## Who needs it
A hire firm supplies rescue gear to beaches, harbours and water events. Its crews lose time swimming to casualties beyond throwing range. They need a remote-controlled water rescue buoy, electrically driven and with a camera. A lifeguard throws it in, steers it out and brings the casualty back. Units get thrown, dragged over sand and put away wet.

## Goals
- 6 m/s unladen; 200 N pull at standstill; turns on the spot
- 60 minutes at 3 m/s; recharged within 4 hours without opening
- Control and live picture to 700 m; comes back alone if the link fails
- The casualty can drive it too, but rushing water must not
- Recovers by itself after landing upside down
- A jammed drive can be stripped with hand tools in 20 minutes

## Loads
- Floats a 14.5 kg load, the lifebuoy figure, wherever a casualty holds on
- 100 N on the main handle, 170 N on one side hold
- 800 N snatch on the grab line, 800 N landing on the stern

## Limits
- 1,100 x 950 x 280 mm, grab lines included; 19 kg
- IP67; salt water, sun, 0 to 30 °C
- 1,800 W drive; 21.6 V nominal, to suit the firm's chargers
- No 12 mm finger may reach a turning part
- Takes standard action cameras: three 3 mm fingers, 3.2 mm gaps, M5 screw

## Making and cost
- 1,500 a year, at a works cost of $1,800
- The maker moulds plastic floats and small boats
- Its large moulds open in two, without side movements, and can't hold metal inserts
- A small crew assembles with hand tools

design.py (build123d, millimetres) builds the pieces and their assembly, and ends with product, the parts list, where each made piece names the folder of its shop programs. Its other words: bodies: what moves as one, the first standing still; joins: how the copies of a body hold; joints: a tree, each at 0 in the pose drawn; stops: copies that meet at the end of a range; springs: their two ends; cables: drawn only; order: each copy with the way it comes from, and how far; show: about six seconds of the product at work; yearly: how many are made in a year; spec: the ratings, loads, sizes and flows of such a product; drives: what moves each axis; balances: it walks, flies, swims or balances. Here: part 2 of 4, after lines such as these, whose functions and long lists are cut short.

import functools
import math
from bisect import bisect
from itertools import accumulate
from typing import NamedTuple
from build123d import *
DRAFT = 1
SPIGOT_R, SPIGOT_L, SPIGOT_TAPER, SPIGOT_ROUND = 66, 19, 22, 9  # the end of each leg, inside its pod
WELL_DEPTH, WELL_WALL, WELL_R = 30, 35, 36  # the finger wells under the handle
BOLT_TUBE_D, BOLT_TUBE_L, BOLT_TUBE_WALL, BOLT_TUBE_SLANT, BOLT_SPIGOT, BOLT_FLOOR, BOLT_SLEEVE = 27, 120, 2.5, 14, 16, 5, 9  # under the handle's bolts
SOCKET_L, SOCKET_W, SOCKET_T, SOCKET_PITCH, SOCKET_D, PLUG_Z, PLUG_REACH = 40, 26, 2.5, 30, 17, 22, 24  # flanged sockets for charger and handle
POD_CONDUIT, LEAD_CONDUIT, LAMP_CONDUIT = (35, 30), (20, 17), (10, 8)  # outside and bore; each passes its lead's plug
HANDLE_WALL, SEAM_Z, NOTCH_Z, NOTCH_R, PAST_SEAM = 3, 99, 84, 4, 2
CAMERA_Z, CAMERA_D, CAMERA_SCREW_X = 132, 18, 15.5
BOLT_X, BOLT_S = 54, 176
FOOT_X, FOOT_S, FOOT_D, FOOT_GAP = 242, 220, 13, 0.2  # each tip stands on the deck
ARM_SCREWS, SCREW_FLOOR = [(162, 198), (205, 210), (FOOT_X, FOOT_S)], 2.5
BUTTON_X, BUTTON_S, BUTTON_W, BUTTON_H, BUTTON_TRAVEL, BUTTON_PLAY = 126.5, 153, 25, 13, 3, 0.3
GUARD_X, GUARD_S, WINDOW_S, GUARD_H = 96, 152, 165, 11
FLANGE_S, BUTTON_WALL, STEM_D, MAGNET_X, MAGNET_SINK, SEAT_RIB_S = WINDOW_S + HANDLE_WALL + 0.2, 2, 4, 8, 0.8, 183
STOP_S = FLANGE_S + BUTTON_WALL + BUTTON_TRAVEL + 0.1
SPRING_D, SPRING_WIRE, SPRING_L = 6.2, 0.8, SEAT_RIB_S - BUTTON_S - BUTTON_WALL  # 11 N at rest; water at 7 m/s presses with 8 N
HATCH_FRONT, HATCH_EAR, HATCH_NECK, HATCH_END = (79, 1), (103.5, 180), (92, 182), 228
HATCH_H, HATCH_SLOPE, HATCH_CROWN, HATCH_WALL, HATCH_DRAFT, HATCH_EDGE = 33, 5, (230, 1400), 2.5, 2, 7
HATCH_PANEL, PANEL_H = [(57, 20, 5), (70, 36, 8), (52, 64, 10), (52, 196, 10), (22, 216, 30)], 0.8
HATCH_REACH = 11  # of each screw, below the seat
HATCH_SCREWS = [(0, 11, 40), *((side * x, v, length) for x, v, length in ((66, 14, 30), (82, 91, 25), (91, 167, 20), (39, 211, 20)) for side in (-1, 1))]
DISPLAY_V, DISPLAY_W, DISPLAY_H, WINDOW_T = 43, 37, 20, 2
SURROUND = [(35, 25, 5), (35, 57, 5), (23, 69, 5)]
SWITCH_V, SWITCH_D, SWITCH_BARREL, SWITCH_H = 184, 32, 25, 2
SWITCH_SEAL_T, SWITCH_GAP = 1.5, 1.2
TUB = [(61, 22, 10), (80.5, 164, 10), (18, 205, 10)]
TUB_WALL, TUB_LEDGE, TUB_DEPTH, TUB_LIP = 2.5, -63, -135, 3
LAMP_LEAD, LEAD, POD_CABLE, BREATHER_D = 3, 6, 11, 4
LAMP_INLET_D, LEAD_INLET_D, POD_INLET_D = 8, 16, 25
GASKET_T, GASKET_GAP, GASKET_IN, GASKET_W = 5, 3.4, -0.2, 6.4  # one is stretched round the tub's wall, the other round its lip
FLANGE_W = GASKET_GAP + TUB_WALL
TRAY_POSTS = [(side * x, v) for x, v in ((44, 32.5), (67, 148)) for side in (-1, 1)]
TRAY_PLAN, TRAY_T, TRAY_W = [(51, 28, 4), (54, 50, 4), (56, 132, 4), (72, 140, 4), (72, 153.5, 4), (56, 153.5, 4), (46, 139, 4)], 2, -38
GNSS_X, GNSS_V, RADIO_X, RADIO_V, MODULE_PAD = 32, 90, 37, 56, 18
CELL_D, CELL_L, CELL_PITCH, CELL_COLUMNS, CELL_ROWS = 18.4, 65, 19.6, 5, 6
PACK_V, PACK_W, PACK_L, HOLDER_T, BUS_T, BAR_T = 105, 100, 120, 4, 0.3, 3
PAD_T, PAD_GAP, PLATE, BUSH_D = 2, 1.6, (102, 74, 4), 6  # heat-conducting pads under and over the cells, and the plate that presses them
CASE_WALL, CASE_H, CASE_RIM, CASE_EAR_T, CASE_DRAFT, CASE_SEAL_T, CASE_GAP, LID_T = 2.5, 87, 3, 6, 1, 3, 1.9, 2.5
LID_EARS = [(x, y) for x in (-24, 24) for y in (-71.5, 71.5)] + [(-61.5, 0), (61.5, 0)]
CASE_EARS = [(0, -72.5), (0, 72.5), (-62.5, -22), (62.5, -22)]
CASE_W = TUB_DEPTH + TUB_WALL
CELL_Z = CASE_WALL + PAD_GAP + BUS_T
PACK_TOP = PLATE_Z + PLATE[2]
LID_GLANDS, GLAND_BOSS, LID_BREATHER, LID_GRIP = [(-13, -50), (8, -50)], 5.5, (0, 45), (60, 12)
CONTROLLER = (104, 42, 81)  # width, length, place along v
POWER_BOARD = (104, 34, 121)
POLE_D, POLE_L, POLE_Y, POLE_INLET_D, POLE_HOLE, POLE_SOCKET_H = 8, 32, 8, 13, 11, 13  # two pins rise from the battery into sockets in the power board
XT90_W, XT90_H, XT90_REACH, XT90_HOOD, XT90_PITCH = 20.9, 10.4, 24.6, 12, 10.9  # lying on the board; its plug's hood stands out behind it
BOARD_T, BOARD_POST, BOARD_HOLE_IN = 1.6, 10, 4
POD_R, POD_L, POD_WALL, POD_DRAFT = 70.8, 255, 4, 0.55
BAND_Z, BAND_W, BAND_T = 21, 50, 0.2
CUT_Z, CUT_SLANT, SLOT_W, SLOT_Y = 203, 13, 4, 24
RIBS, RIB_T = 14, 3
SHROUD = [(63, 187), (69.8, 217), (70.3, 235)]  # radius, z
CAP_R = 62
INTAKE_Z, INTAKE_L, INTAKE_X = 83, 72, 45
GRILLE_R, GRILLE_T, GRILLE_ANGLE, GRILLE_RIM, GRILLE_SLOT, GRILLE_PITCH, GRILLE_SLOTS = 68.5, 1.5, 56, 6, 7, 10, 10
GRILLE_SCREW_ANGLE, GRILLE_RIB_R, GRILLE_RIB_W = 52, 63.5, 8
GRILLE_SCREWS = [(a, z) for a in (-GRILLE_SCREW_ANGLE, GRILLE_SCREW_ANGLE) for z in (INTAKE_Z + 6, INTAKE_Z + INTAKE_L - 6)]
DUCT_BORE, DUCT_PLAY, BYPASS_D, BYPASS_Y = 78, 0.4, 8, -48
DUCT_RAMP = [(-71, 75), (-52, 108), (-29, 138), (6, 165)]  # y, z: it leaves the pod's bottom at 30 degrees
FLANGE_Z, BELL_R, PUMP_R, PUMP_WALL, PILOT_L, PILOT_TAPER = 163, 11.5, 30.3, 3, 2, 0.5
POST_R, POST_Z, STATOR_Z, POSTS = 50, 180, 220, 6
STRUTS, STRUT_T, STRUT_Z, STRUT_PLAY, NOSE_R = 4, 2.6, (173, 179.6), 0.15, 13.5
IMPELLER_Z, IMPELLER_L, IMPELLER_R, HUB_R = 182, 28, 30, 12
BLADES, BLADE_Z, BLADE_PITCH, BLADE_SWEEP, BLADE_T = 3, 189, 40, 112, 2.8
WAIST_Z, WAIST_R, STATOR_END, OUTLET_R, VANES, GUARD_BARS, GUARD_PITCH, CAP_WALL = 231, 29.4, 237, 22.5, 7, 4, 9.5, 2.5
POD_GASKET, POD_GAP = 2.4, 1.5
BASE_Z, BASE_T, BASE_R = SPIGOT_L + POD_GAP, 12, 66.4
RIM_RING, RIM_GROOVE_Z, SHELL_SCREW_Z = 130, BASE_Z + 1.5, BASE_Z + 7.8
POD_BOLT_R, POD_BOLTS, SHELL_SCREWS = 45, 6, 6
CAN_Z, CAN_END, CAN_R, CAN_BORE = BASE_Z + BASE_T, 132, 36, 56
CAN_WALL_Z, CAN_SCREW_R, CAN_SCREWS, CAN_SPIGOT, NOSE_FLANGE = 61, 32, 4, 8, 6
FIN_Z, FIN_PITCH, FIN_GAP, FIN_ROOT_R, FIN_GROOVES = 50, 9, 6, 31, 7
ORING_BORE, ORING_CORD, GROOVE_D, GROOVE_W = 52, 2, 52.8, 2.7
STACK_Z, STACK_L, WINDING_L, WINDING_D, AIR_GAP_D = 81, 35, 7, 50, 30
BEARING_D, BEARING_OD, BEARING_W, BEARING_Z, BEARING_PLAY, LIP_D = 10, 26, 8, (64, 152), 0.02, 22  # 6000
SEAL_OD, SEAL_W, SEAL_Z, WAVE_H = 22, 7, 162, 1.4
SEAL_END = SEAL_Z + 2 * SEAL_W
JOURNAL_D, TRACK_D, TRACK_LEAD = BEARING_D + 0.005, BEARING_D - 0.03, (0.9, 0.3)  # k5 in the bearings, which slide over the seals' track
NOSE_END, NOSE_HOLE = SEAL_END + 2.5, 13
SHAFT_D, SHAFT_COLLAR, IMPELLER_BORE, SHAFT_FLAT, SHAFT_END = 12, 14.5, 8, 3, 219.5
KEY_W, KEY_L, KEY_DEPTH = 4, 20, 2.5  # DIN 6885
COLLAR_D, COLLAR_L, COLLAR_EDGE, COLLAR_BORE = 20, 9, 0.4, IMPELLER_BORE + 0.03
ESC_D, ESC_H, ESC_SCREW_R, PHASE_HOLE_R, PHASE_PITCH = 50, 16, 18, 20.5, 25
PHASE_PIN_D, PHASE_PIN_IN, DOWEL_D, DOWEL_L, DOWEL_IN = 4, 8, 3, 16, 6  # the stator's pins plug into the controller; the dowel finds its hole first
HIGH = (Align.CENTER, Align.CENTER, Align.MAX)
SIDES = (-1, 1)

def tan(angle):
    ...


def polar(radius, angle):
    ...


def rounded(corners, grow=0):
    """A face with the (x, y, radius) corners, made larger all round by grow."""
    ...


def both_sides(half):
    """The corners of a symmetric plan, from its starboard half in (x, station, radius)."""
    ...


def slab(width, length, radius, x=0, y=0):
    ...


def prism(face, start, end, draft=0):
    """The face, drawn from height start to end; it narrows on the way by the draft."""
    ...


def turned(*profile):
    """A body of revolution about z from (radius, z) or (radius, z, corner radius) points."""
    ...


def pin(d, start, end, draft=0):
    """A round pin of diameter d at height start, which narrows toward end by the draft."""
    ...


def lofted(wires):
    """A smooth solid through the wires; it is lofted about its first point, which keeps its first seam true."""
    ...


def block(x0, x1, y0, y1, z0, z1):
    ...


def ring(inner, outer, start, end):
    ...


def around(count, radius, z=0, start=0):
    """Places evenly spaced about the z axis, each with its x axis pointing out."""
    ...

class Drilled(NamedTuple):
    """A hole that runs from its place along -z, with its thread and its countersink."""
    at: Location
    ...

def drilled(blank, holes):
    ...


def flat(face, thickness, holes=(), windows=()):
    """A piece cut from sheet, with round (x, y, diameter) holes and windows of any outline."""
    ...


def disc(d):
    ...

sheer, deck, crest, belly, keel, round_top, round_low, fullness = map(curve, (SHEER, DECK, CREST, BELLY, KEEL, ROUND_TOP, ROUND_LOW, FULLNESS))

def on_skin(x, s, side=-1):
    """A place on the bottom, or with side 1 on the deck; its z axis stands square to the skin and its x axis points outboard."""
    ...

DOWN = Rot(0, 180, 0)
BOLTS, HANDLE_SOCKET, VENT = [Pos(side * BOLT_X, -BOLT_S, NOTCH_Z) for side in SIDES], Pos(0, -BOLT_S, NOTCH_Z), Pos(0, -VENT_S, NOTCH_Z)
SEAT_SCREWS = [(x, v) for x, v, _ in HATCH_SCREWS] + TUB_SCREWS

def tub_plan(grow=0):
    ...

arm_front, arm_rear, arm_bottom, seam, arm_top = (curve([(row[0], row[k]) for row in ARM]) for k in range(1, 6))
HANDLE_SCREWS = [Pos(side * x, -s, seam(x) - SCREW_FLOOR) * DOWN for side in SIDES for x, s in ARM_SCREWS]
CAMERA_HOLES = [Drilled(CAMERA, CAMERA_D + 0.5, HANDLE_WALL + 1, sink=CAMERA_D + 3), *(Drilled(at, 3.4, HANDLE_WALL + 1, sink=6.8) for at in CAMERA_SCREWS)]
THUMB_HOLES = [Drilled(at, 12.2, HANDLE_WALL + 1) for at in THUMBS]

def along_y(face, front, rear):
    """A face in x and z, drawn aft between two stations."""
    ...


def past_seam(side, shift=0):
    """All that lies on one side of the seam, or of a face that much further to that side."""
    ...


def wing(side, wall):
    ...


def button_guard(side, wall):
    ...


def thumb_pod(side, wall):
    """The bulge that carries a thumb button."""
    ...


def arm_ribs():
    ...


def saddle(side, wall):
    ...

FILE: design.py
@functools.cache
def handle_form(side, wall=0):
    with BuildPart() as arm:
        add(wing(side, wall))
        if side > 0 and not wall:
            add(arm_ribs())
        for part in (*button_guard(side, wall), thumb_pod(side, wall)):
            add(part)
    with BuildPart() as form:
        add(saddle(side, wall))
        add([arm.part, arm.part.mirror(Plane.YZ)])
    return form.part


def button_window(side):
    """The notch for a throttle button, with the steel that leaves it."""
    plan = slab(BUTTON_W + 2 * BUTTON_PLAY + 0.2, HANDLE_WALL + 3, 0, BUTTON_X, -WINDOW_S - HANDLE_WALL / 2)
    return prism(plan, SEAM_Z - side * PAST_SEAM, SEAM_Z + side * (BUTTON_H / 2 + BUTTON_PLAY), 0.6)


def screw_wells():
    return [at * turned((0, -SCREW_FLOOR - 1), (1.6, -SCREW_FLOOR - 1), (1.6, 0), (3.1, 0), (3.1 + 30 * tan(0.6), 30), (0, 30)) for at in HANDLE_SCREWS]


def handle_shell(side):
    """What both shells have: the wall, the ribs behind each button and the bosses."""
    deep = SEAM_Z + side * 30
    with BuildPart() as inside:
        for s, notch in ((STOP_S, SPRING_D + 1.4), (SEAT_RIB_S, STEM_D - 0.1)):
            add(prism(slab(BUTTON_W + 3, 2, 0, BUTTON_X + 0.5, -s - 1), SEAM_Z, deep, -0.6))
            add(Location((BUTTON_X, -s - 1, SEAM_Z), (90, 0, 0)) * pin(notch, -2, 2), mode=Mode.SUBTRACT)
        add(Pos(BOLT_X, -BOLT_S) * pin(12 if side > 0 else BOLT_SLEEVE + 5.5, SEAM_Z, deep, -0.6))
        add([Pos(x, -s) * pin(6.6 if side > 0 else 10.4, seam(x), seam(x) + side * 20, -0.6) for x, s in ARM_SCREWS])
        mirror(about=Plane.YZ)
        add(handle_form(side, HANDLE_WALL / 2), mode=Mode.INTERSECT)
    with BuildPart() as shell:
        add(handle_form(side))
        add(past_seam(side), mode=Mode.INTERSECT)
        add(handle_form(side, HANDLE_WALL), mode=Mode.SUBTRACT)
        add(inside.part)
        add([button_window(side), button_window(side).mirror(Plane.YZ)], mode=Mode.SUBTRACT)
    return shell.part


def upper_shell_blank():
    with BuildPart() as shell:
        add(handle_shell(1))
        for side in SIDES:
            add(Pos(side * BOLT_X, -BOLT_S, SEAM_Z) * turned((0, -1), (3.5, -1), (3.5, 12), (3.3, 12), (3.2, 21), (0, 21)), mode=Mode.SUBTRACT)
            add([Pos(side * x, -s) * pin(2.3, seam(x) - 1, arm_top(x) - HANDLE_WALL - 0.6) for x, s in ARM_SCREWS], mode=Mode.SUBTRACT)
    return shell.part


def saddle_openings(grow=0, start=-1):
    """In the saddle's floor, for the plug and its lead, the vent and the bolts' sleeves"""
    end = SEAM_Z - NOTCH_Z + 1
    return [HANDLE_SOCKET * prism(slab(2 * PLUG_REACH + 6 + grow, SOCKET_W + 3 + grow, 6), start, end, -DRAFT), VENT * pin(16 + grow, start, end, -DRAFT),
            *(at * pin(BOLT_SLEEVE + 0.2 + grow, start, end, -0.6) for at in BOLTS)]


def lower_shell_blank():
    with BuildPart() as feet:
        add(Pos(FOOT_X, -FOOT_S) * pin(FOOT_D, deck(FOOT_S) - WELL_DEPTH, arm_bottom(FOOT_X) + 3, -0.6))
        split(bisect_by=Plane(on_skin(FOOT_X, FOOT_S, 1)).offset(FOOT_GAP))
        mirror(about=Plane.YZ)
    with BuildPart() as shell:
        add(handle_shell(-1))
        add(feet.part)
        add([*screw_wells(), *saddle_openings()], mode=Mode.SUBTRACT)
    return shell.part


def make_handle_upper_shell():
    return drilled(upper_shell_blank(), CAMERA_HOLES)


def make_handle_lower_shell():
    return drilled(lower_shell_blank(), THUMB_HOLES)


def make_throttle_button():
    flange, w = BUTTON_S - FLANGE_S, BUTTON_WALL
    with BuildPart() as button:
        add(prism(slab(BUTTON_W, BUTTON_H, 1.6), flange, 0, 0.6))
        fillet(button.faces().sort_by(Axis.Z)[-1].edges(), 1)
        add(prism(slab(BUTTON_W + 0.4, BUTTON_H + 2.2, 0.6), flange - w, flange))
        with BuildSketch():
            Circle(4.2)
            Circle(3.3, mode=Mode.SUBTRACT)
            for k in range(3):
                with GridLocations(2 * (6.2 + 1.8 * k), 0, 2, 1):
                    Rectangle(0.9, 9 - 1.5 * k)
        extrude(amount=0.4)
        # Cored from behind, with a stem for the spring and a seat in which the magnet is potted
        add(prism(slab(14.2, BUTTON_H - 2 * w, 1, 3.4), flange - w, -w, 0.6), mode=Mode.SUBTRACT)
        add(Pos(-MAGNET_X, 0, flange - w) * turned((0, 0), (3.07, 0), (3.04, 3 + MAGNET_SINK), (2.75, 3 + MAGNET_SINK), (2.62, -flange), (0, -flange)), mode=Mode.SUBTRACT)
        add(pin(STEM_D, -w + 0.5, BUTTON_S - SEAT_RIB_S - 3.5, 0.55))
    return button.part


def make_throttle_spring():
    return ring(SPRING_D - 2 * SPRING_WIRE, SPRING_D, 0, SPRING_L)


def make_hall_sensor():
    with BuildPart() as sensor:
        Box(7, 8, SEAT_RIB_S - STOP_S - 2.1, align=HIGH)
    return sensor.part


def make_camera():
    """Its flange lies on z = 0, behind the hood's face."""
    r, front = CAMERA_D / 2, HANDLE_WALL + 0.5
    with BuildPart() as camera:
        add([prism(slab(2 * CAMERA_SCREW_X + 7, 17, 4), 0, -6), prism(slab(19, 17, 2), -6, -20).moved(Pos(0, -1))])
        add(turned((0, -2), (r - 0.5, -2), (r - 0.5, 0), (r, 0), (r, front, 0.3), (r - 0.9, front), (r - 0.9, front - 1), (r - 1.4, front - 1), (r - 1.4, front), (r - 2.4, front), (4.6, front - 1.2), (4.6, 1), (0, 1)))
        add([Pos(side * CAMERA_SCREW_X, 0) * pin(3, 1, -7) for side in SIDES], mode=Mode.SUBTRACT)
    return camera.part


def make_camera_lens():
    return turned((0, 1), (4.6, 1), (4.6, 2.2), (2.3, 3.1, 6), (0, 3.1))


# ---------------------------------------------------------------- hatch, in the seat's frame
def hatch_top(x, v):
    front, rear = HATCH_CROWN
    return HATCH_H - v * tan(HATCH_SLOPE) - x * x / 2 * (1 / front + (1 / rear - 1 / front) * v / HATCH_END)


def on_hatch(v, sink):
    return Location((0, -v, hatch_top(0, v) - sink), (HATCH_SLOPE, 0, 0))


DISPLAY, SWITCH = on_hatch(DISPLAY_V, WINDOW_T + 0.2), on_hatch(SWITCH_V, SWITCH_H + SWITCH_GAP)
OLED = DISPLAY * Pos(0, 0, -HATCH_WALL)
HATCH_SCREW_PLACES = [Pos(x, -v, length - HATCH_REACH) for x, v, length in HATCH_SCREWS]
GNSS, RADIOS = ([Pos(side * x, -v, round(hatch_top(x, v)) - HATCH_WALL - 4) for side in SIDES] for x, v in ((GNSS_X, GNSS_V), (RADIO_X, RADIO_V)))


def hatch_plan(inset=0):
    (fx, fv), (ex, ev), (nx, nv) = HATCH_FRONT, HATCH_EAR, HATCH_NECK
    with BuildSketch(mode=Mode.PRIVATE) as plan:
        with BuildLine():
            Polyline((nx, -nv), (ex, -ev), (fx, -fv), (-fx, -fv), (-ex, -ev), (-nx, -nv))
            ThreePointArc((-nx, -nv), (0, -HATCH_END), (nx, -nv))
        make_face()
        fillet(plan.vertices().group_by(Axis.Y)[-1], 10)
    return Face(plan.face().outer_wire().offset_2d(-inset, kind=Kind.INTERSECTION)) if inset else plan.face()


def hatch_roof(depth):
    """All that lies that far under the hatch's crowned top."""
    x, sections = HATCH_EAR[0] + 6, []
    for v in (-5, HATCH_END + 5):
        a, b = (Vector(side * x, -v, hatch_top(x, v) - depth) for side in SIDES)
        crown = Edge.make_bezier(a, Vector(0, -v, 2 * hatch_top(0, v) - hatch_top(x, v) - depth), b)
        sections.append(Wire([crown, *Wire.make_polygon([b, (x, -v, -5), (-x, -v, -5), a], close=False).edges()]))
    return Solid.make_loft(sections, ruled=True)


@functools.cache
def hatch_form(wall=0):
    with BuildPart() as form:
        add(prism(hatch_plan(wall), 0.5 - wall, HATCH_H + 3, HATCH_DRAFT))
        add(hatch_roof(wall), mode=Mode.INTERSECT)
        top = max(form.faces().filter_by(lambda f: f.center().Z > 10), key=lambda f: f.area)
        fillet(top.edges().filter_by(lambda e: e.center().Y > -HATCH_EAR[1] + 5), HATCH_EDGE - wall)
    return form.part


def hatch_openings():
    """What the mould's cavity forms in the hatch's top: window, switch seat and screw holes."""
    return [DISPLAY * prism(slab(DISPLAY_W + 0.2, DISPLAY_H + 0.2, 0.6), 0, 5, -HATCH_SLOPE - 1), DISPLAY * prism(slab(DISPLAY_W - 6, DISPLAY_H - 5, 1), -HATCH_WALL - 0.5, 1, -HATCH_SLOPE - 1),
            SWITCH * pin(SWITCH_D + 0.6, 0, 6, -HATCH_SLOPE - 1), SWITCH * pin(SWITCH_BARREL + 0.2, -HATCH_WALL - 0.5, 1, -HATCH_SLOPE - 1),
            *(at * pin(8, 0, 10, -DRAFT) for at in HATCH_SCREW_PLACES), *(Pos(x, -v) * pin(4.3, FLANGE_W - 0.5, length - HATCH_REACH + 1, -0.55) for x, v, length in HATCH_SCREWS)]


def make_hatch():
    rib = GASKET_IN + GASKET_W / 2
    with BuildPart() as panel:
        add(prism(rounded(both_sides(HATCH_PANEL)), 1, HATCH_H + 3))
        add(prism(rounded(both_sides(SURROUND)), -1, HATCH_H + 4), mode=Mode.SUBTRACT)
        add(hatch_roof(-PANEL_H), mode=Mode.INTERSECT)
    with BuildPart() as inside:  # sealing rib, screw bosses and seats for what hangs under the roof
        add(prism(tub_plan(rib + 0.9), FLANGE_W + GASKET_GAP, HATCH_H + 3, -0.55))
        add(prism(tub_plan(rib - 0.9), FLANGE_W + GASKET_GAP, HATCH_H + 3, 0.55), mode=Mode.SUBTRACT)
        for x, v, length in HATCH_SCREWS:
            seat = length - HATCH_REACH
            add(Pos(x, -v) * turned((0, FLANGE_W), (4, FLANGE_W), (4 + (seat - 2.5 - FLANGE_W) * tan(0.6), seat - 2.5), (5.4, seat - 1), (5.55, length), (0, length)))
        for at in GNSS + RADIOS:
            add(at * prism(slab(MODULE_PAD, MODULE_PAD, 2), 0, 12, -DRAFT))
            add(at * prism(slab(MODULE_PAD - 3, MODULE_PAD - 3, 0.8), 0, 12, DRAFT), mode=Mode.SUBTRACT)
        add([OLED * prism(slab(DISPLAY_W + 4, DISPLAY_H + 4, 2), 0, 6, -HATCH_SLOPE - 1), SWITCH * pin(SWITCH_D + 4, -HATCH_WALL, 3, -HATCH_SLOPE - 1)])
        add(hatch_form(HATCH_WALL / 2), mode=Mode.INTERSECT)
    with BuildPart() as hatch:
        add(hatch_form())
        add(panel.part)
        add(hatch_form(HATCH_WALL), mode=Mode.SUBTRACT)
        add(inside.part)
        add(hatch_openings(), mode=Mode.SUBTRACT)
    return hatch.part


def make_display_window():
    return prism(slab(DISPLAY_W, DISPLAY_H, 0.6), 0, WINDOW_T)


def module(width, length, height):
    """A bought module that hangs by its adhesive face, z = 0."""
    return prism(slab(width, length, 1.5), 0, -height)


# ---------------------------------------------------------------- tub, in the seat's frame
WELL = (PACK_W + 2 * CASE_WALL + 2.2, PACK_L + 2 * CASE_WALL + 2.2)
CASE = Pos(0, -PACK_V, CASE_W)
EAR_W = CASE_W + CASE_H - CASE_EAR_T


def in_wall(a, b, share, w):
    """On the inside of the tub's wall from corner a to corner b, facing inward."""
    a, b = Vector(a[0], -a[1]), Vector(b[0], -b[1])
    inward = (b - a).normalized().cross(Vector(0, 0, 1))
    point = a + (b - a) * share + inward * (TUB_WALL + (GASKET_GAP - w) * tan(DRAFT)) + Vector(0, 0, w)
    return Plane(point, x_dir=b - a, z_dir=inward + Vector(0, 0, tan(DRAFT))).location


def to_port(corner):
    return -corner[0], corner[1]


# Each lead is drawn in with its plug on, once the tub is in the hull. Its grommet is slit, and flush, so that tray and battery lift out past it.
FRONT_INLETS = [in_wall(to_port(TUB[0]), TUB[0], share, -20) for share in (0.19, 0.37, 0.6, 0.81)]
CHARGE_INLET, TUB_BREATHER = in_wall(TUB[2], to_port(TUB[2]), 0.5, -30), in_wall(to_port(TUB[0]), TUB[0], 0.6, -46)
POD_INLETS = [in_wall(to_port(TUB[2]), to_port(TUB[1]), 0.48, -26), in_wall(TUB[1], TUB[2], 0.52, -26)]
LAMP_INLETS, LEAD_INLETS = [FRONT_INLETS[k] for k in (0, 3, 2)], [FRONT_INLETS[1], CHARGE_INLET]
TUB_HOLES = [Drilled(at * Pos(0, 0, -TUB_WALL) * DOWN, d, TUB_WALL + 1) for places, d in (
    (LAMP_INLETS, LAMP_INLET_D), (LEAD_INLETS, LEAD_INLET_D), (POD_INLETS, POD_INLET_D), ([TUB_BREATHER], BREATHER_D)) for at in places]
TUB_POSTS = [Pos(x, y - PACK_V, EAR_W) for x, y in CASE_EARS] + [Pos(x, -v, TRAY_W) for x, v in TRAY_POSTS]


def tub_form(wall=0):
    with BuildPart() as form:
        add(prism(tub_plan(8 * tan(DRAFT) - wall), GASKET_GAP + 8, TUB_LEDGE + wall, DRAFT))
        fillet(form.faces().sort_by(Axis.Z)[0].edges(), TUB_WALL + 1 - wall)
        add(prism(slab(*(size + 2 * (TUB_WALL - wall) for size in WELL), 7 - wall, y=-PACK_V), TUB_DEPTH + wall, TUB_LEDGE + TUB_WALL + 1, -DRAFT))
        fillet(form.faces().sort_by(Axis.Z)[0].edges(), TUB_WALL + 0.8 - wall)
    return form.part


def tub_blank():
    with BuildPart() as tub:
        add(tub_form())
        split(bisect_by=Plane.XY.offset(FLANGE_W - 1), keep=Keep.BOTTOM)
        add([prism(hatch_plan(HATCH_WALL + 1.6), GASKET_GAP, FLANGE_W), prism(tub_plan(), FLANGE_W, FLANGE_W + TUB_LIP, DRAFT)])
        add(tub_form(TUB_WALL), mode=Mode.SUBTRACT)
        add([at * pin(8.4, 0, TUB_LEDGE + 1 - at.position.Z, -0.6) for at in TUB_POSTS])
        add([at * turned((0, 1), (2.5, 1), (2.5, -8), (2.3, -8), (2.2, TUB_LEDGE + 1.4 - at.position.Z), (0, TUB_LEDGE + 1.4 - at.position.Z)) for at in TUB_POSTS], mode=Mode.SUBTRACT)
        add([Pos(x, -v) * pin(8, 1, GASKET_GAP + 1) for x, v in SEAT_SCREWS])
        add([Pos(x, -v) * pin(4.5, 0, FLANGE_W + 1) for x, v in SEAT_SCREWS], mode=Mode.SUBTRACT)
    return tub.part


def make_tub():
    return drilled(tub_blank(), TUB_HOLES)


def make_hatch_gasket():
    return flat(tub_plan(GASKET_IN + GASKET_W), GASKET_T, windows=[tub_plan(GASKET_IN)])


def board_holes(board):
    width, length, _ = board
    return [(a * (width / 2 - BOARD_HOLE_IN), b * (length / 2 - BOARD_HOLE_IN)) for a in SIDES for b in SIDES]


BOARD_W = TRAY_W + BOARD_POST + TRAY_T
BOARD_SCREWS = [(x, y - board[2]) for board in (CONTROLLER, POWER_BOARD) for x, y in board_holes(board)]
# Sockets on the boards: x, y, pins
SOCKETS = {"port lamp": (-35, 14.5, 2), "camera": (-23, 14.5, 4), "buttons": (-7, 14.5, 6), "top lamp": (13, 14.5, 2), "starboard lamp": (35, 14.5, 2),
           "receiver": (-47, 5.8, 4), "video": (47, 5.8, 4), "port antenna": (-47, -5.8, 4), "starboard antenna": (47, -5.8, 4),
           "port jet": (-36, -16.5, 3), "supply": (-22, -16.5, 2), "battery": (-4, -16.5, 5), "switch": (9, -16.5, 3), "display": (22, -16.5, 4), "starboard jet": (36, -16.5, 3)}
POWER_SOCKETS = {"port jet": (-32.5, -5.5, 2), "starboard jet": (32.5, -5.5, 2), "controller": (-34, 13, 2), "charger": (48, 1, 2), "charge": (23.5, 8, 2)}
POWER = Pos(0, -POWER_BOARD[2], BOARD_W)
POLES = [(0, side * POLE_Y) for side in SIDES]  # minus and plus, on the power board
JET_SOCKETS = [POWER * Location((*POWER_SOCKETS[f"{hand} jet"][:2], BOARD_T + XT90_H / 2), (90, 0, 0)) for hand in ("port", "starboard")]


def make_tray():
    return flat(rounded(both_sides(TRAY_PLAN)), TRAY_T, [(x, -v, 4.5) for x, v in TRAY_POSTS] + [(x, y, 3.4) for x, y in BOARD_SCREWS],
                [slab(80, 26, 5, y=-CONTROLLER[2]), slab(80, 27, 5, y=-POWER_BOARD[2])])


def make_controller_board():
    return flat(slab(*CONTROLLER[:2], 2), BOARD_T, [(x, y, 3.2) for x, y in board_holes(CONTROLLER)])


def make_power_board():
    pins = [(x + side * XT90_PITCH / 2, y, 3.8) for x, y, _ in (POWER_SOCKETS["port jet"], POWER_SOCKETS["starboard jet"]) for side in SIDES]
    return flat(slab(*POWER_BOARD[:2], 2), BOARD_T, [(x, y, 3.2) for x, y in board_holes(POWER_BOARD)] + [(x, y, POLE_HOLE) for x, y in POLES] + pins)


# ---------------------------------------------------------------- battery, in its case's frame
ROW_Y = [(k - (CELL_ROWS - 1) / 2) * CELL_PITCH for k in range(CELL_ROWS)]
COLUMN_X = [(k - (CELL_COLUMNS - 1) / 2) * CELL_PITCH for k in range(CELL_COLUMNS)]
CELLS = [Pos(x, y, CELL_Z + CELL_L) * DOWN if k % 2 else Pos(x, y, CELL_Z) for k, y in enumerate(ROW_Y) for x in COLUMN_X]
LINKS = [Pos(0, ROW_Y[k] + CELL_PITCH / 2, CELL_Z + CELL_L if k % 2 else CELL_Z - BUS_T) for k in (0, 2, 4, 1, 3)]
END_PLATES = [Pos(0, y, CELL_Z + CELL_L) for y in (ROW_Y[0], ROW_Y[-1])]
LID = Pos(0, 0, CASE_H + CASE_GAP)
LID_HOLES = [Drilled(Pos(x, y, LID_T + GLAND_BOSS), 10.5, 12, 12, 12) for x, y in LID_GLANDS]
CASE_HOLES = [Drilled(Pos(x, y, CASE_H), 3.3, CASE_EAR_T + 3, 4, CASE_EAR_T + 3) for x, y in LID_EARS] + [Drilled(Pos(x, y, CASE_H), 4.5, CASE_EAR_T + 1) for x, y in CASE_EARS]
BMS, BMS_X = (54, 81, 10), -15  # it lies on the plate, over the taps
PACK_POLES = [Pos(x, y + PACK_V - POWER_BOARD[2]) for x, y in POLES]
TAPS = [(COLUMN_X[0] + CELL_PITCH / 2, link.position.Y) for link in LINKS]  # a balancing lead rises from each link plate


def case_plan(grow, z=0):
    """The inside of the case at a height, made larger all round."""
    grow += 0.3 + z * tan(CASE_DRAFT)
    return slab(PACK_W + 2 * grow, PACK_L + 2 * grow, 4 + grow)


def case_rim(ears):
    with BuildSketch(mode=Mode.PRIVATE) as rim:
        add(case_plan(CASE_WALL + CASE_RIM, CASE_H))
        for x, y in ears:
            add(slab(11, 18, 5.4, x, y - math.copysign(3.5, y)) if abs(y) > abs(x) else slab(17, 10, 4.9, x - math.copysign(3.5, x), y))
    return rim.face()


def case_blank():
    with BuildPart() as case:
        add(prism(case_plan(CASE_WALL), 0, CASE_H - 1, -CASE_DRAFT))
        fillet(case.faces().sort_by(Axis.Z)[0].edges(), CASE_WALL + 1)
        add(prism(case_rim(LID_EARS + CASE_EARS), CASE_H, CASE_H - CASE_EAR_T, 2))
        fillet(case.edges(Select.NEW), 1)
        with BuildPart(mode=Mode.SUBTRACT) as room:
            add(prism(case_plan(0, CASE_WALL), CASE_WALL, CASE_H + 1, -CASE_DRAFT))
            fillet(room.faces().sort_by(Axis.Z)[0].edges(), 1)
    return case.part


def make_battery_case():
    return drilled(case_blank(), CASE_HOLES)

def lid_blank():
    foot = PACK_TOP - CASE_H - CASE_GAP
    with BuildPart() as lid:
        add(prism(case_plan(-0.3, CASE_H), 0, foot, DRAFT))  # the skirt locates the lid, and bears on both ends of the plate that presses the pack down
        add(prism(case_plan(-3.2, CASE_H), 0, foot, -0.6), mode=Mode.SUBTRACT)
        add(prism(case_rim(LID_EARS), 0, LID_T))
        add([Pos(x, y) * pin(17.5, 1, LID_T + GLAND_BOSS, DRAFT) for x, y in LID_GLANDS])
        add(prism(slab(LID_GRIP[0], LID_T, 1, y=PACK_V - CONTROLLER[2]), 1, LID_T + LID_GRIP[1], DRAFT))  # the battery is lifted by this rib
        add([Pos(x, y) * pin(8, 1, -CASE_GAP, DRAFT) for x, y in LID_EARS])  # the screws clamp these pads, which set the squeeze of gasket and pads
        add([Pos(*LID_BREATHER) * pin(BREATHER_D, LID_T + 1, -1), *(at * pin(POLE_INLET_D, LID_T + 1, -1) for at in PACK_POLES)], mode=Mode.SUBTRACT)
        add([Pos(x, y) * pin(10, LID_T + GLAND_BOSS + 1, -1, 0.6) for x, y in LID_GLANDS] + [Pos(x, y) * pin(4.5, LID_T + 1, -CASE_GAP - 1) for x, y in LID_EARS], mode=Mode.SUBTRACT)
    return lid.part


def make_battery_lid():
    return drilled(lid_blank(), LID_HOLES)


def make_battery_gasket():
    return flat(case_plan(CASE_WALL + CASE_RIM, CASE_H), CASE_SEAL_T, windows=[case_plan(0, CASE_H)])


def make_cell_holder():
    with BuildPart() as holder:
        add(prism(slab(PACK_W, PACK_L, 4), 0, HOLDER_T, DRAFT))
        add([Pos(x, y) * pin(CELL_D + 0.05, 0, HOLDER_T, -0.6) for x in COLUMN_X for y in ROW_Y], mode=Mode.SUBTRACT)
        add([Pos(x, y) * pin(4, 0, HOLDER_T, -0.6) for x, y in TAPS[:3]], mode=Mode.SUBTRACT)
    return holder.part


def bus_plate(rows):
    """A slit over each cell parts the two welds."""
    slits = [slab(7, 1.2, 0.5, x, (k - (rows - 1) / 2) * CELL_PITCH) for x in COLUMN_X for k in range(rows)]
    return flat(slab(PACK_W - 8, rows * CELL_PITCH - 5, 3), BUS_T, windows=slits)


def make_link_plate():
    return bus_plate(2)


def make_end_plate():
    return bus_plate(1)


def make_bus_bar():
    """It is soldered along an end plate; the welding electrodes reach the cells through its holes."""
    return flat(slab(PACK_W - 8, CELL_PITCH - 5, 3), BAR_T, [(x, 0, 8) for x in COLUMN_X])


def make_pack_pad():
    return flat(slab(PACK_W - 2, PACK_L - 2, 4), PAD_T)


def plate_holes(d):
    return [(x, y, d) for x, y in TAPS if abs(y) < PLATE[1] / 2]


def make_plate_pad():
    return flat(slab(PACK_W - 2, PLATE[1], 3), PAD_T, plate_holes(3))


def make_pack_plate():
    return flat(slab(*PLATE[:2], 2), PLATE[2], plate_holes(BUSH_D))


def make_battery_protection():
    return drilled(prism(slab(*BMS[:2], 1.5, BMS_X), 0, BMS[2]), [Drilled(at * Pos(0, 0, BMS[2]), 5, BMS[2] - 1) for at in PACK_POLES])


# ---------------------------------------------------------------- jet pod, in its own frame
def shell_radius(z):
    return POD_R - z * tan(POD_DRAFT)


def radial(radius, angle, z):
    """A place on a cylinder, facing out."""
    return Rot(0, 0, angle) * Location((radius, 0, z), (0, 90, 0))


def aft_of_cut(shift=0):
    """All that lies behind the slanted joint between shell and shroud."""
    return Location((0, 0, CUT_Z + shift), (-CUT_SLANT, 0, 0)) * block(-100, 100, -110, 110, 0, 90)


SHELL_SCREW_PLACES = [radial(shell_radius(SHELL_SCREW_Z) - 0.25, k * 360 / SHELL_SCREWS, SHELL_SCREW_Z) for k in range(SHELL_SCREWS)]
GRILLE_SCREW_PLACES = [radial(GRILLE_R + GRILLE_T, angle - 90, z) for angle, z in GRILLE_SCREWS]
SHELL_HOLES = [Drilled(at * Pos(0, 0, 0.25), 4.5, POD_WALL + 1, sink=9.5) for at in SHELL_SCREW_PLACES] + [Drilled(at * Pos(0, 0, -GRILLE_T), 5, GRILLE_R - GRILLE_RIB_R + 1) for at in GRILLE_SCREW_PLACES]
POD_BOLT_PLACES = around(POD_BOLTS, POD_BOLT_R, CAN_Z, 180 / POD_BOLTS)
CAN_SCREW_PLACES = [at * DOWN for at in around(CAN_SCREWS, CAN_SCREW_R, BASE_Z)]
NOSE_SCREW_PLACES = around(CAN_SCREWS, CAN_SCREW_R, CAN_END + NOSE_FLANGE)
ESC_SCREW_PLACES = around(2, ESC_SCREW_R, CAN_Z + CAN_SPIGOT)
PHASE_PINS = [polar(PHASE_HOLE_R, 90 + k * PHASE_PITCH) for k in (-1, 0, 1)]
DOWEL = Pos(*polar(CAN_SCREW_R, 180 / CAN_SCREWS), CAN_Z)
BASE_HOLES = ([Drilled(at, 6.6, BASE_T + 1) for at in POD_BOLT_PLACES] + [Drilled(at, 4.5, BASE_T + 0.5, sink=9) for at in CAN_SCREW_PLACES]
              + [Drilled(at, 2.5, 13, 3, 11) for at in ESC_SCREW_PLACES] + [Drilled(DOWEL, DOWEL_D + 0.1, DOWEL_IN)]
              + [Drilled(radial(BASE_R, k * 360 / SHELL_SCREWS, SHELL_SCREW_Z), 3.3, 12, 4, 9.5) for k in range(SHELL_SCREWS)])
CAN_HOLES = ([Drilled(at * DOWN, 3.3, 14, 4, 11.5) for at in around(CAN_SCREWS, CAN_SCREW_R, CAN_Z)] + [Drilled(at, 3.3, 14, 4, 11.5) for at in around(CAN_SCREWS, CAN_SCREW_R, CAN_END)]
             + [Drilled(Pos(x, y, CAN_WALL_Z) * DOWN, 6.5, STACK_Z - WINDING_L - CAN_WALL_Z) for x, y in PHASE_PINS] + [Drilled(DOWEL * DOWN, DOWEL_D + 0.2, DOWEL_L - DOWEL_IN + 1)])
NOSE_HOLES = [Drilled(at, 4.5, NOSE_FLANGE + 0.5) for at in NOSE_SCREW_PLACES]
GROOVE_Z = (CAN_SPIGOT - GROOVE_W) / 2  # from a spigot's shoulder
SPIGOT = CAN_BORE / 2 - 0.03
COLLAR_Z = IMPELLER_Z + IMPELLER_L
COLLAR_HOLES = [Drilled(radial(COLLAR_D / 2, angle, COLLAR_Z + COLLAR_L / 2), 3.3, COLLAR_D / 2, 4, COLLAR_D / 2) for angle in (90, 270)]
NOZZLE_SEAT = STATOR_Z + PUMP_WALL + CAP_WALL


def bell(offset):
    """Points of the bellmouth, that far behind its wetted face."""
    return [(PUMP_R + 0.2 + offset, FLANGE_Z + offset, BELL_R - offset), (PUMP_R + offset, POST_Z)]


def intake():
    """The recess for the grille and the window in it, which a slide forms from below."""
    half = (GRILLE_R + GRILLE_T) * polar(1, GRILLE_ANGLE)[1] + 0.5
    with BuildPart() as cut:
        add(along_y(slab(2 * half, INTAKE_L + 2 * GRILLE_RIM + 1, 0, y=INTAKE_Z + INTAKE_L / 2), 30, POD_R + 30))
        add(pin(2 * GRILLE_R, 0, POD_L), mode=Mode.SUBTRACT)
        add(prism(slab(2 * INTAKE_X, INTAKE_L, 4, y=INTAKE_Z + INTAKE_L / 2), 42, POD_R + 30, -DRAFT).moved(Rot(90, 0, 0)))
    return cut.part


def grille_ribs(play=0):
    """Two ribs beside the intake take the grille's inserts and key the duct."""
    rib = prism(slab(2 * (GRILLE_R - GRILLE_RIB_R + play), GRILLE_RIB_W + 2 * play, 1.5, GRILLE_R), INTAKE_Z - play, FLANGE_Z + 2, -0.55)
    return [Rot(0, 0, side * GRILLE_SCREW_ANGLE - 90) * rib for side in SIDES]


def shell_blank():
    end, back = CUT_Z + 20, FLANGE_Z + POD_WALL - 0.5
    inside = shell_radius(back) - POD_WALL + 0.4
    with BuildPart() as shell:
        add(turned((POD_R - 2, 0), (POD_R, 0), (shell_radius(end), end), (inside + (end - back) * tan(POD_DRAFT), end), (inside, back, 1),
                   (PUMP_R + POD_WALL, back, BELL_R - 3.5), (PUMP_R + POD_WALL - 0.3, POST_Z + PILOT_L), (PUMP_R + 1.7 + PILOT_TAPER, POST_Z + PILOT_L), (PUMP_R + 1.7 - PILOT_TAPER, POST_Z), *bell(0)[::-1],
                   (shell_radius(FLANGE_Z) - POD_WALL, FLANGE_Z, 1.5), (POD_R - POD_WALL, 4.5)))
        add(aft_of_cut(), mode=Mode.SUBTRACT)
        add(aft_of_cut(-SLOT_W) & along_y(block(-80, 80, 0, POD_L, 0, 1).faces().sort_by(Axis.Z)[0], -90, -SLOT_Y) - pin(2 * POST_R + 20, 0, POD_L), mode=Mode.SUBTRACT)
        with BuildPart():
            add(grille_ribs())
            add(pin(2 * GRILLE_R - 2, 0, POD_L), mode=Mode.INTERSECT)
        add(intake(), mode=Mode.SUBTRACT)
        inner, outer = NOSE_R + STRUT_PLAY, PUMP_R + 0.9
        with PolarLocations(0, STRUTS, 180 / STRUTS):  # they centre the pump's bore on the motor's nose
            add(prism(slab(outer - inner, STRUT_T, 0.6, (outer + inner) / 2), *STRUT_Z[::-1], 0.55))
        add([at * pin(9.4, 0, back - POST_Z - 1, -0.6) for at in around(POSTS, POST_R, POST_Z)])
        add([at * turned((0, 1), (2.5, 1), (2.5, -8), (2.25, -8), (2.2, back - POST_Z - 0.5), (0, back - POST_Z - 0.5)) for at in around(POSTS, POST_R, POST_Z)], mode=Mode.SUBTRACT)
    return shell.part


def make_pod_shell():
    return drilled(shell_blank(), SHELL_HOLES)


def duct_form():
    """It fills the shell between base plate and flange."""
    front, rear = CAN_Z + DUCT_PLAY / 2, FLANGE_Z - DUCT_PLAY / 2
    return turned((0, front), (shell_radius(front) - POD_WALL - DUCT_PLAY, front, 2), (shell_radius(rear) - POD_WALL - DUCT_PLAY, rear, 2), (0, rear))


def make_intake_duct():
    """Its ramp leads the water from the grille to the bellmouth. A bypass runs forward from the ramp, and that water comes back along the motor's fins."""
    relief, bore = CAN_Z + 8, DUCT_BORE / 2
    with BuildPart() as ramp_room:
        with BuildSketch(Plane.YZ):
            with BuildLine():
                Spline(*DUCT_RAMP)
                Polyline(DUCT_RAMP[-1], (DUCT_RAMP[0][0], DUCT_RAMP[-1][1]), DUCT_RAMP[0])
            make_face()
        extrude(amount=INTAKE_X, both=True)
        add(prism(slab(2 * INTAKE_X - 0.2, 3 * POD_R, 0), FLANGE_Z + 1, DUCT_RAMP[0][1] - 1, DRAFT), mode=Mode.INTERSECT)
    with BuildPart() as duct:
        add(duct_form())
        add(turned((0, CAN_Z), (POD_BOLT_R + 9, CAN_Z), (POD_BOLT_R + 8.5, relief, 2), (bore, relief), (bore + 1.4, CAN_END - 12, 30), (PUMP_R + BELL_R + 4, FLANGE_Z), (0, FLANGE_Z)), mode=Mode.SUBTRACT)
        corners = [prism(slab(10, 20, 1, side * (INTAKE_X + 3), -50), INTAKE_Z - 1, FLANGE_Z, -DRAFT) for side in SIDES]  # no sliver stays between ramp and ribs
        for room in (ramp_room.part, Pos(0, BYPASS_Y) * pin(BYPASS_D, relief - 1, CAN_END, -0.55), *grille_ribs(DUCT_PLAY), *corners):
            add(room, mode=Mode.SUBTRACT)
    return duct.part


def make_pod_float():
    """It fills the room round the pump, between the shell's flange and the shroud. With it and the duct the buoy stays upright under 14.5 kg at the grips."""
    front, rear, inner = FLANGE_Z + POD_WALL, CUT_Z + 15, PUMP_R + POD_WALL + 0.5
    with BuildPart() as ring_float:
        add(turned((inner, front, BELL_R - 3), (shell_radius(front) - POD_WALL - DUCT_PLAY, front, 2), (shell_radius(rear) - POD_WALL - DUCT_PLAY, rear), (inner + 0.5, rear)))
        slot = aft_of_cut(-SLOT_W - DUCT_PLAY) - pin(2 * POST_R + 21, front, rear, 0.55)  # room for the shroud's ribs
        add([aft_of_cut(), slot, *(at * pin(10, front - 1, rear + 1, -0.55) for at in around(POSTS, POST_R))], mode=Mode.SUBTRACT)
    return ring_float.part


def make_reflective_band():
    a, b = BAND_Z, BAND_Z + BAND_W
    return turned((shell_radius(a), a), (shell_radius(a) + BAND_T, a), (shell_radius(b) + BAND_T, b), (shell_radius(b), b))


def make_intake_grille():
    middle = GRILLE_R + GRILLE_T / 2
    with BuildPart() as grille:
        with BuildSketch(Plane.XZ.rotated((0, 0, -90 - GRILLE_ANGLE))):
            with Locations((middle, INTAKE_Z + INTAKE_L / 2)):
                Rectangle(GRILLE_T, INTAKE_L + 2 * GRILLE_RIM)
        revolve(axis=Axis.Z, revolution_arc=2 * GRILLE_ANGLE)
        for k in range(GRILLE_SLOTS):
            angle = math.degrees((k - (GRILLE_SLOTS - 1) / 2) * GRILLE_PITCH / middle)
            with BuildSketch(radial(middle, angle - 90, INTAKE_Z + INTAKE_L / 2)):
                SlotOverall(INTAKE_L - 2, GRILLE_SLOT)
        extrude(amount=GRILLE_T, both=True, mode=Mode.SUBTRACT)
        add([at * pin(4.5, 1, -3) for at in GRILLE_SCREW_PLACES], mode=Mode.SUBTRACT)
    return grille.part


def shroud_form(wall=0):
    (r0, z0), (r1, z1), (r2, z2) = SHROUD
    lead = (r1 - r0) / (z1 - z0)
    with BuildPart() as form:
        add(turned((0, z0 - 5), (r0 - 5 * lead - wall, z0 - 5), (r1 - wall, z1, 30), (r2 - wall, z2 + wall), (0, z2 + wall)))
        add(aft_of_cut(0.2 + wall), mode=Mode.INTERSECT)
    return form.part


def make_shroud():
    wall, outer = PUMP_WALL, PUMP_R + PUMP_WALL
    with BuildPart() as shroud:
        add(shroud_form())
        for k in range(-5, 5):  # ribs stand where the cone lies inside the shell; the upper ones bridge its slot
            angle = 90 + (k + 0.5) * 360 / RIBS
            sections = [Face(Wire.make_rect(7, t, Plane((r - 3.5, 0, z)))) for r, t, z in ((68.4, RIB_T - 0.5, CUT_Z - 24), (69.3, RIB_T + 0.5, SHROUD[1][1]))]
            with BuildPart():
                loft([Rot(0, 0, angle) * face for face in sections])
                add(aft_of_cut(0.2 - SLOT_W * (polar(POD_R, angle)[1] > SLOT_Y) + 0.4), mode=Mode.INTERSECT)
        add(shroud_form(wall), mode=Mode.SUBTRACT)
        # The pump's bore and the screw posts are drafted away from the slanted wall
        for start, end, mode in ((POST_Z, STATOR_Z, Mode.SUBTRACT), (STATOR_Z, POST_Z, Mode.INTERSECT)):
            with BuildPart():
                add([pin(2 * outer, start, end, -0.55), *(at * pin(8.6, start, end, -0.55) for at in around(POSTS, POST_R))])
                add(aft_of_cut(wall / 2), mode=mode)
        pilot = turned((PUMP_R + 1.6 - PILOT_TAPER, POST_Z), (outer + 1, POST_Z), (outer + 1, POST_Z + PILOT_L), (PUMP_R + 1.6 + PILOT_TAPER, POST_Z + PILOT_L))  # a cone centres it in the shell
        add([pin(2 * PUMP_R, POST_Z, STATOR_Z, -0.52), pilot,
             *(at * pin(4.3, POST_Z, STATOR_Z, -0.52) for at in around(POSTS, POST_R))], mode=Mode.SUBTRACT)
    return shroud.part


def make_guide_vanes():
    inlet, z, end, pilot = PUMP_R + 0.4, STATOR_Z, STATOR_END, STATOR_END + PILOT_L
    socket, flange = PUMP_R + PUMP_WALL + 0.15, POST_R + 5.5
    with BuildPart() as vanes:
        add(turned((inlet, z), (socket, z), (socket, z - PILOT_L), (socket + 2, z - PILOT_L), (socket + 2.2, z), (flange, z), (flange, z + PUMP_WALL), (inlet + 2.6, z + PUMP_WALL, 1),
                   (WAIST_R + 3, end), (WAIST_R + 1.5, end), (WAIST_R + 1.5, pilot), (WAIST_R + 0.1, pilot), (WAIST_R, WAIST_Z)))
        add(turned((0, z + 1), (HUB_R - 0.2, z + 1), (HUB_R, WAIST_Z), (HUB_R - 0.6, end + 2, 12), (3.5, POD_L - 7.5, 2.5), (0, POD_L - 7.5)))
        vane = rounded([(-0.5, z + 2, 0), (0.5, z + 2, 0), (1.2, WAIST_Z, 0), (0.5, end - 0.5, 0), (-0.5, end - 0.5, 0), (-1.2, WAIST_Z, 0)])
        with PolarLocations(0, VANES):
            add(along_y(vane, HUB_R - 1.5, WAIST_R + 1.9))
        add([turned((0, z), (HUB_R - 2.6, z), (HUB_R - 3.1, end + 1, 9), (2, POD_L - 10), (0, POD_L - 10)), *(at * pin(4.5, -1, 5) for at in around(POSTS, POST_R, z))], mode=Mode.SUBTRACT)
    return vanes.part


def make_nozzle_cap():
    rim, z, w, floor = SHROUD[-1][0], SHROUD[-1][1] + 0.2, CAP_WALL, STATOR_END + PILOT_L + 1.5
    with BuildPart() as cap:
        add(turned((rim, z), (CAP_R, POD_L, 1.5), (CAP_R - 4, POD_L, 1), (CAP_R - 5, floor, 1.5), (WAIST_R + w + 0.4, floor, 2), (OUTLET_R + w, POD_L), (OUTLET_R, POD_L), (OUTLET_R + 0.1, POD_L - 2),
                   (WAIST_R + 0.1, STATOR_END + PILOT_L), (WAIST_R + 1.65, STATOR_END + PILOT_L), (WAIST_R + 1.65, STATOR_END), (CAP_R - 5 + w, STATOR_END, 2), (CAP_R - 4.2 + w - 0.4, POD_L - 5), (CAP_R - 0.6, POD_L - 5), (rim - w - 0.2, z)))
        # Screw wells and the outlet's guard bars
        add([at * pin(12, 0, floor - STATOR_Z - PUMP_WALL - 1, -0.6) for at in around(POSTS, POST_R, STATOR_Z + PUMP_WALL)])
        add([at * turned((0, -4), (2.25, -4), (2.25, 0), (3.8, 0), (4, 19), (0, 19)) for at in around(POSTS, POST_R, NOZZLE_SEAT)], mode=Mode.SUBTRACT)
        with BuildPart():
            with GridLocations(GUARD_PITCH, 0, GUARD_BARS, 1):
                add(along_y(rounded([(x, h, 0) for x, h in ((-0.6, POD_L - 6), (0.6, POD_L - 6), (1.1, POD_L), (-1.1, POD_L))]), -30, 30))
            add(turned((0, POD_L - 7), (OUTLET_R + 3.6, POD_L - 7), (OUTLET_R + 1, POD_L), (0, POD_L)), mode=Mode.INTERSECT)
    return cap.part


def blade_height(angle):
    return BLADE_Z + BLADE_PITCH * angle / 360


def helical(section, angles):
    """A solid through sections in planes through the axis; section(angle) gives their (radius, z) corners."""
    return lofted([Wire.make_polygon([(*polar(r, angle), z) for r, z in section(angle)]) for angle in angles])


def impeller_blank():
    end, pitch = IMPELLER_Z + IMPELLER_L, 360 / BLADES

    def rim(angle):  # drafted both ways from the blade's root
        z = blade_height(angle)
        return [(HUB_R - 3.5, IMPELLER_Z), (HUB_R - (z - IMPELLER_Z) * tan(0.6), IMPELLER_Z), (HUB_R, z), (HUB_R - (end - z) * tan(0.6), end), (HUB_R - 3.5, end)]

    def blade(angle):
        z, t = blade_height(angle), BLADE_T / 2 * (1 - 0.55 * ((2 * angle - pitch) / BLADE_SWEEP) ** 2)
        return [(HUB_R - 1, z - t), (IMPELLER_R + 0.5, z - t * 0.75), (IMPELLER_R + 0.5, z + t * 0.75), (HUB_R - 1, z + t)]

    with BuildPart() as impeller:
        with PolarLocations(0, BLADES):
            add(helical(blade, [pitch / 2 + BLADE_SWEEP * k / 12 for k in range(-6, 7)]))
        add(pin(2 * IMPELLER_R, IMPELLER_Z, end), mode=Mode.INTERSECT)
        with PolarLocations(0, BLADES):
            add(helical(rim, [pitch * k / 12 for k in range(13)]))
        add(pin(2 * HUB_R - 5, IMPELLER_Z, end))
        with BuildPart(mode=Mode.SUBTRACT):  # cored between boss and rim
            add(turned((7, IMPELLER_Z + 18), (HUB_R - 2.8, IMPELLER_Z + 18), (HUB_R - 2.6, IMPELLER_Z - 1), (6.8, IMPELLER_Z - 1)))
            add(turned((7, end - 7.5), (HUB_R - 2.8, end - 7.5), (HUB_R - 2.7, end + 1), (6.9, end + 1)))
        add([prism(impeller_bore(-0.35), IMPELLER_Z + IMPELLER_L / 2, z, -0.6) for z in (IMPELLER_Z - 1, end + 1)], mode=Mode.SUBTRACT)
        add(pin(IMPELLER_BORE + 1.3, IMPELLER_Z - 0.4, IMPELLER_Z + 1.8, 45), mode=Mode.SUBTRACT)  # clears the root of the shoulder that takes the thrust
    return impeller.part


def impeller_bore(play=0.03):
    with BuildSketch(mode=Mode.PRIVATE) as bore:
        Circle(IMPELLER_BORE / 2 + play)
        split(bisect_by=Plane.XZ.offset(-SHAFT_FLAT - play))
    return bore.face()


def make_impeller():
    with BuildPart() as impeller:
        add(impeller_blank())
        add(prism(impeller_bore(), IMPELLER_Z - 1, COLLAR_Z + 1), mode=Mode.SUBTRACT)
    return impeller.part


# Turned profiles, as (radius, z) from the face where each begins
BASE_END, GLAND_THREAD = CAN_Z + CAN_SPIGOT, 20
BASE_RIM = [(BASE_R - 0.5, BASE_Z), (BASE_R, BASE_Z + 0.5), (BASE_R, CAN_Z - 1)]
BASE_SPIGOT = [(SPIGOT - 0.5, BASE_END), (SPIGOT, BASE_END - 0.5), (SPIGOT, CAN_Z), (BASE_R - 1, CAN_Z), (BASE_R, CAN_Z - 1)]
CAN_FRONT_RIM, CAN_REAR_RIM = ([(CAN_R - 0.4, z), (CAN_R, z + way * 0.4)] for z, way in ((CAN_Z, 1), (CAN_END, -1)))
CAN_FRONT_BORE = [(CAN_BORE / 2 + 0.6, CAN_Z), (CAN_BORE / 2, CAN_Z + 1.6), (CAN_BORE / 2, CAN_WALL_Z), (LIP_D / 2, CAN_WALL_Z)]
CAN_FLOOR_Z, BEARING_SEAT = BEARING_Z[0] + BEARING_W + 0.5, (BEARING_OD + BEARING_PLAY) / 2  # for retaining compound
CAN_REAR_BORE = [(CAN_BORE / 2 + 0.6, CAN_END), (CAN_BORE / 2, CAN_END - 1.6), (CAN_BORE / 2, STACK_Z), (WINDING_D / 2 + 1, STACK_Z), (WINDING_D / 2 + 1, CAN_FLOOR_Z),
                 (BEARING_SEAT + 0.5, CAN_FLOOR_Z), (BEARING_SEAT, CAN_FLOOR_Z - 0.5), (BEARING_SEAT, BEARING_Z[0]), (LIP_D / 2, BEARING_Z[0])]
FIN_GROOVE_Z = [FIN_Z + k * FIN_PITCH for k in range(FIN_GROOVES)]
NOSE_Z, NOSE_BACK, WASHER_Z = CAN_END - CAN_SPIGOT, CAN_END + NOSE_FLANGE, BEARING_Z[1] + BEARING_W + WAVE_H
NOSE_SPIGOT = [(SPIGOT - 0.5, NOSE_Z), (SPIGOT, NOSE_Z + 0.5), (SPIGOT, CAN_END), (CAN_R, CAN_END), (CAN_R, NOSE_BACK)]
NOSE_CONE = [(NOSE_R - 0.6, NOSE_END), (NOSE_R, NOSE_END - 1), (NOSE_R, NOSE_END - 6), (27.5, NOSE_BACK + 4), (27.5, NOSE_BACK), (CAN_R, NOSE_BACK)]
NOSE_BORE = [(22, NOSE_Z), (22, CAN_END + 4), (BEARING_OD / 2, CAN_END + 15), (BEARING_OD / 2, WASHER_Z), (SEAL_OD / 2 + 0.2, WASHER_Z), (SEAL_OD / 2, SEAL_Z), (SEAL_OD / 2, SEAL_END)]


def groove(root, start, width):
    return ring(root, 2 * BASE_R + 2, start, start + width)


def make_base_plate():
    with BuildPart() as plate:
        add(turned((GLAND_THREAD / 2, BASE_Z), *BASE_RIM, *BASE_SPIGOT[-2::-1], (GLAND_THREAD / 2, BASE_END)))
        add([groove(GROOVE_D, CAN_Z + GROOVE_Z, GROOVE_W), groove(RIM_RING, RIM_GROOVE_Z, GROOVE_W)], mode=Mode.SUBTRACT)  # the ring in the rim keeps air out of the pump
    return drilled(plate.part, BASE_HOLES)


def make_motor_housing():
    with BuildPart() as housing:
        add(turned(*CAN_FRONT_BORE[::-1], *CAN_FRONT_RIM, *CAN_REAR_RIM[::-1], *CAN_REAR_BORE))
        add([groove(2 * FIN_ROOT_R, z, FIN_GAP) for z in FIN_GROOVE_Z], mode=Mode.SUBTRACT)
    return drilled(housing.part, CAN_HOLES)


def make_motor_nose():
    with BuildPart() as nose:
        add(turned(*NOSE_SPIGOT, *NOSE_CONE[-2::-1], (NOSE_HOLE / 2, NOSE_END), (NOSE_HOLE / 2, SEAL_END), *NOSE_BORE[::-1]))
        add(groove(GROOVE_D, NOSE_Z + GROOVE_Z, GROOVE_W), mode=Mode.SUBTRACT)
    return drilled(nose.part, NOSE_HOLES)


SHAFT_STEPS = [(JOURNAL_D, BEARING_Z[0]), (SHAFT_D, BEARING_Z[0] + BEARING_W), (SHAFT_COLLAR, STACK_Z + STACK_L), (JOURNAL_D, BEARING_Z[1]),
               (TRACK_D, BEARING_Z[1] + BEARING_W), (IMPELLER_BORE, IMPELLER_Z)]  # diameter, from z
KEY = Location((0, SHAFT_D / 2 - KEY_DEPTH, STACK_Z + STACK_L / 2), (-90, 0, 90))


def make_shaft():
    with BuildPart() as shaft:
        for (d, start), end in zip(SHAFT_STEPS, [z for _, z in SHAFT_STEPS[1:]] + [SHAFT_END]):
            add(pin(d, start, end))
        chamfer(shaft.edges().filter_by(GeomType.CIRCLE).filter_by(lambda e: e.arc_center.Z in (BEARING_Z[0], SHAFT_END)), 0.5)
        r, (long, deep) = TRACK_D / 2, TRACK_LEAD
        add(turned((r - deep, IMPELLER_Z), (r + deep, IMPELLER_Z), (r + deep, IMPELLER_Z - 2 * long)), mode=Mode.SUBTRACT)  # lead-in for the seals' lips
        with BuildSketch(KEY):
            SlotOverall(KEY_L, KEY_W)
        extrude(amount=KEY_DEPTH + 1, mode=Mode.SUBTRACT)
        add(block(-5, 5, SHAFT_FLAT, 6, IMPELLER_Z, SHAFT_END), mode=Mode.SUBTRACT)
    return shaft.part


def make_impeller_collar():
    r, bore, end = COLLAR_D / 2, COLLAR_BORE / 2, COLLAR_Z + COLLAR_L
    return drilled(turned((bore, COLLAR_Z), (r - COLLAR_EDGE, COLLAR_Z), (r, COLLAR_Z + COLLAR_EDGE), (r, end - COLLAR_EDGE), (r - COLLAR_EDGE, end), (bore, end)), COLLAR_HOLES)


def make_pod_gasket():
    return flat(disc(2 * SPIGOT_R - 10), POD_GASKET, [(0, 0, POD_CONDUIT[0] + 2)] + [(at.position.X, at.position.Y, 13.4) for at in POD_BOLT_PLACES])  # it covers the housing's screws


def make_motor_stator():
    a, b, r, bore = STACK_Z, STACK_Z + STACK_L, CAN_BORE / 2 - 0.02, AIR_GAP_D / 2 + 0.5
    tip = BASE_END + ESC_H - PHASE_PIN_IN
    with BuildPart() as stator:
        add(turned((bore, a), (bore + 1, a), (bore + 1, a - WINDING_L, 3), (WINDING_D / 2, a - WINDING_L, 3), (WINDING_D / 2, a), (r, a),
                   (r, b), (WINDING_D / 2, b), (WINDING_D / 2, b + WINDING_L, 3), (bore + 1, b + WINDING_L, 3), (bore + 1, b), (bore, b)))
        with Locations(*PHASE_PINS):  # bullet pins in insulating sleeves, which clock it in the housing's wall
            add(turned((0, tip), (PHASE_PIN_D / 2 - 0.8, tip), (PHASE_PIN_D / 2, tip + 1.4), (PHASE_PIN_D / 2, CAN_WALL_Z - 3), (3.15, CAN_WALL_Z - 1), (3.15, a - 3), (0, a - 3)))
    return stator.part


def make_motor_rotor():
    with BuildPart() as rotor:
        add(ring(SHAFT_D + 0.04, AIR_GAP_D, STACK_Z, STACK_Z + STACK_L))
        add(block(-KEY_W / 2 - 0.01, KEY_W / 2 + 0.01, 0, SHAFT_D / 2 + 1.8, STACK_Z, STACK_Z + STACK_L), mode=Mode.SUBTRACT)
    return rotor.part


def make_speed_controller():
    body = flat(disc(ESC_D), ESC_H, [(0, 0, 12)] + [(at.position.X, at.position.Y, 3.4) for at in ESC_SCREW_PLACES])
    return drilled(body, [Drilled(Pos(x, y, ESC_H), PHASE_PIN_D, PHASE_PIN_IN + 1, sink=PHASE_PIN_D + 1.5) for x, y in PHASE_PINS])
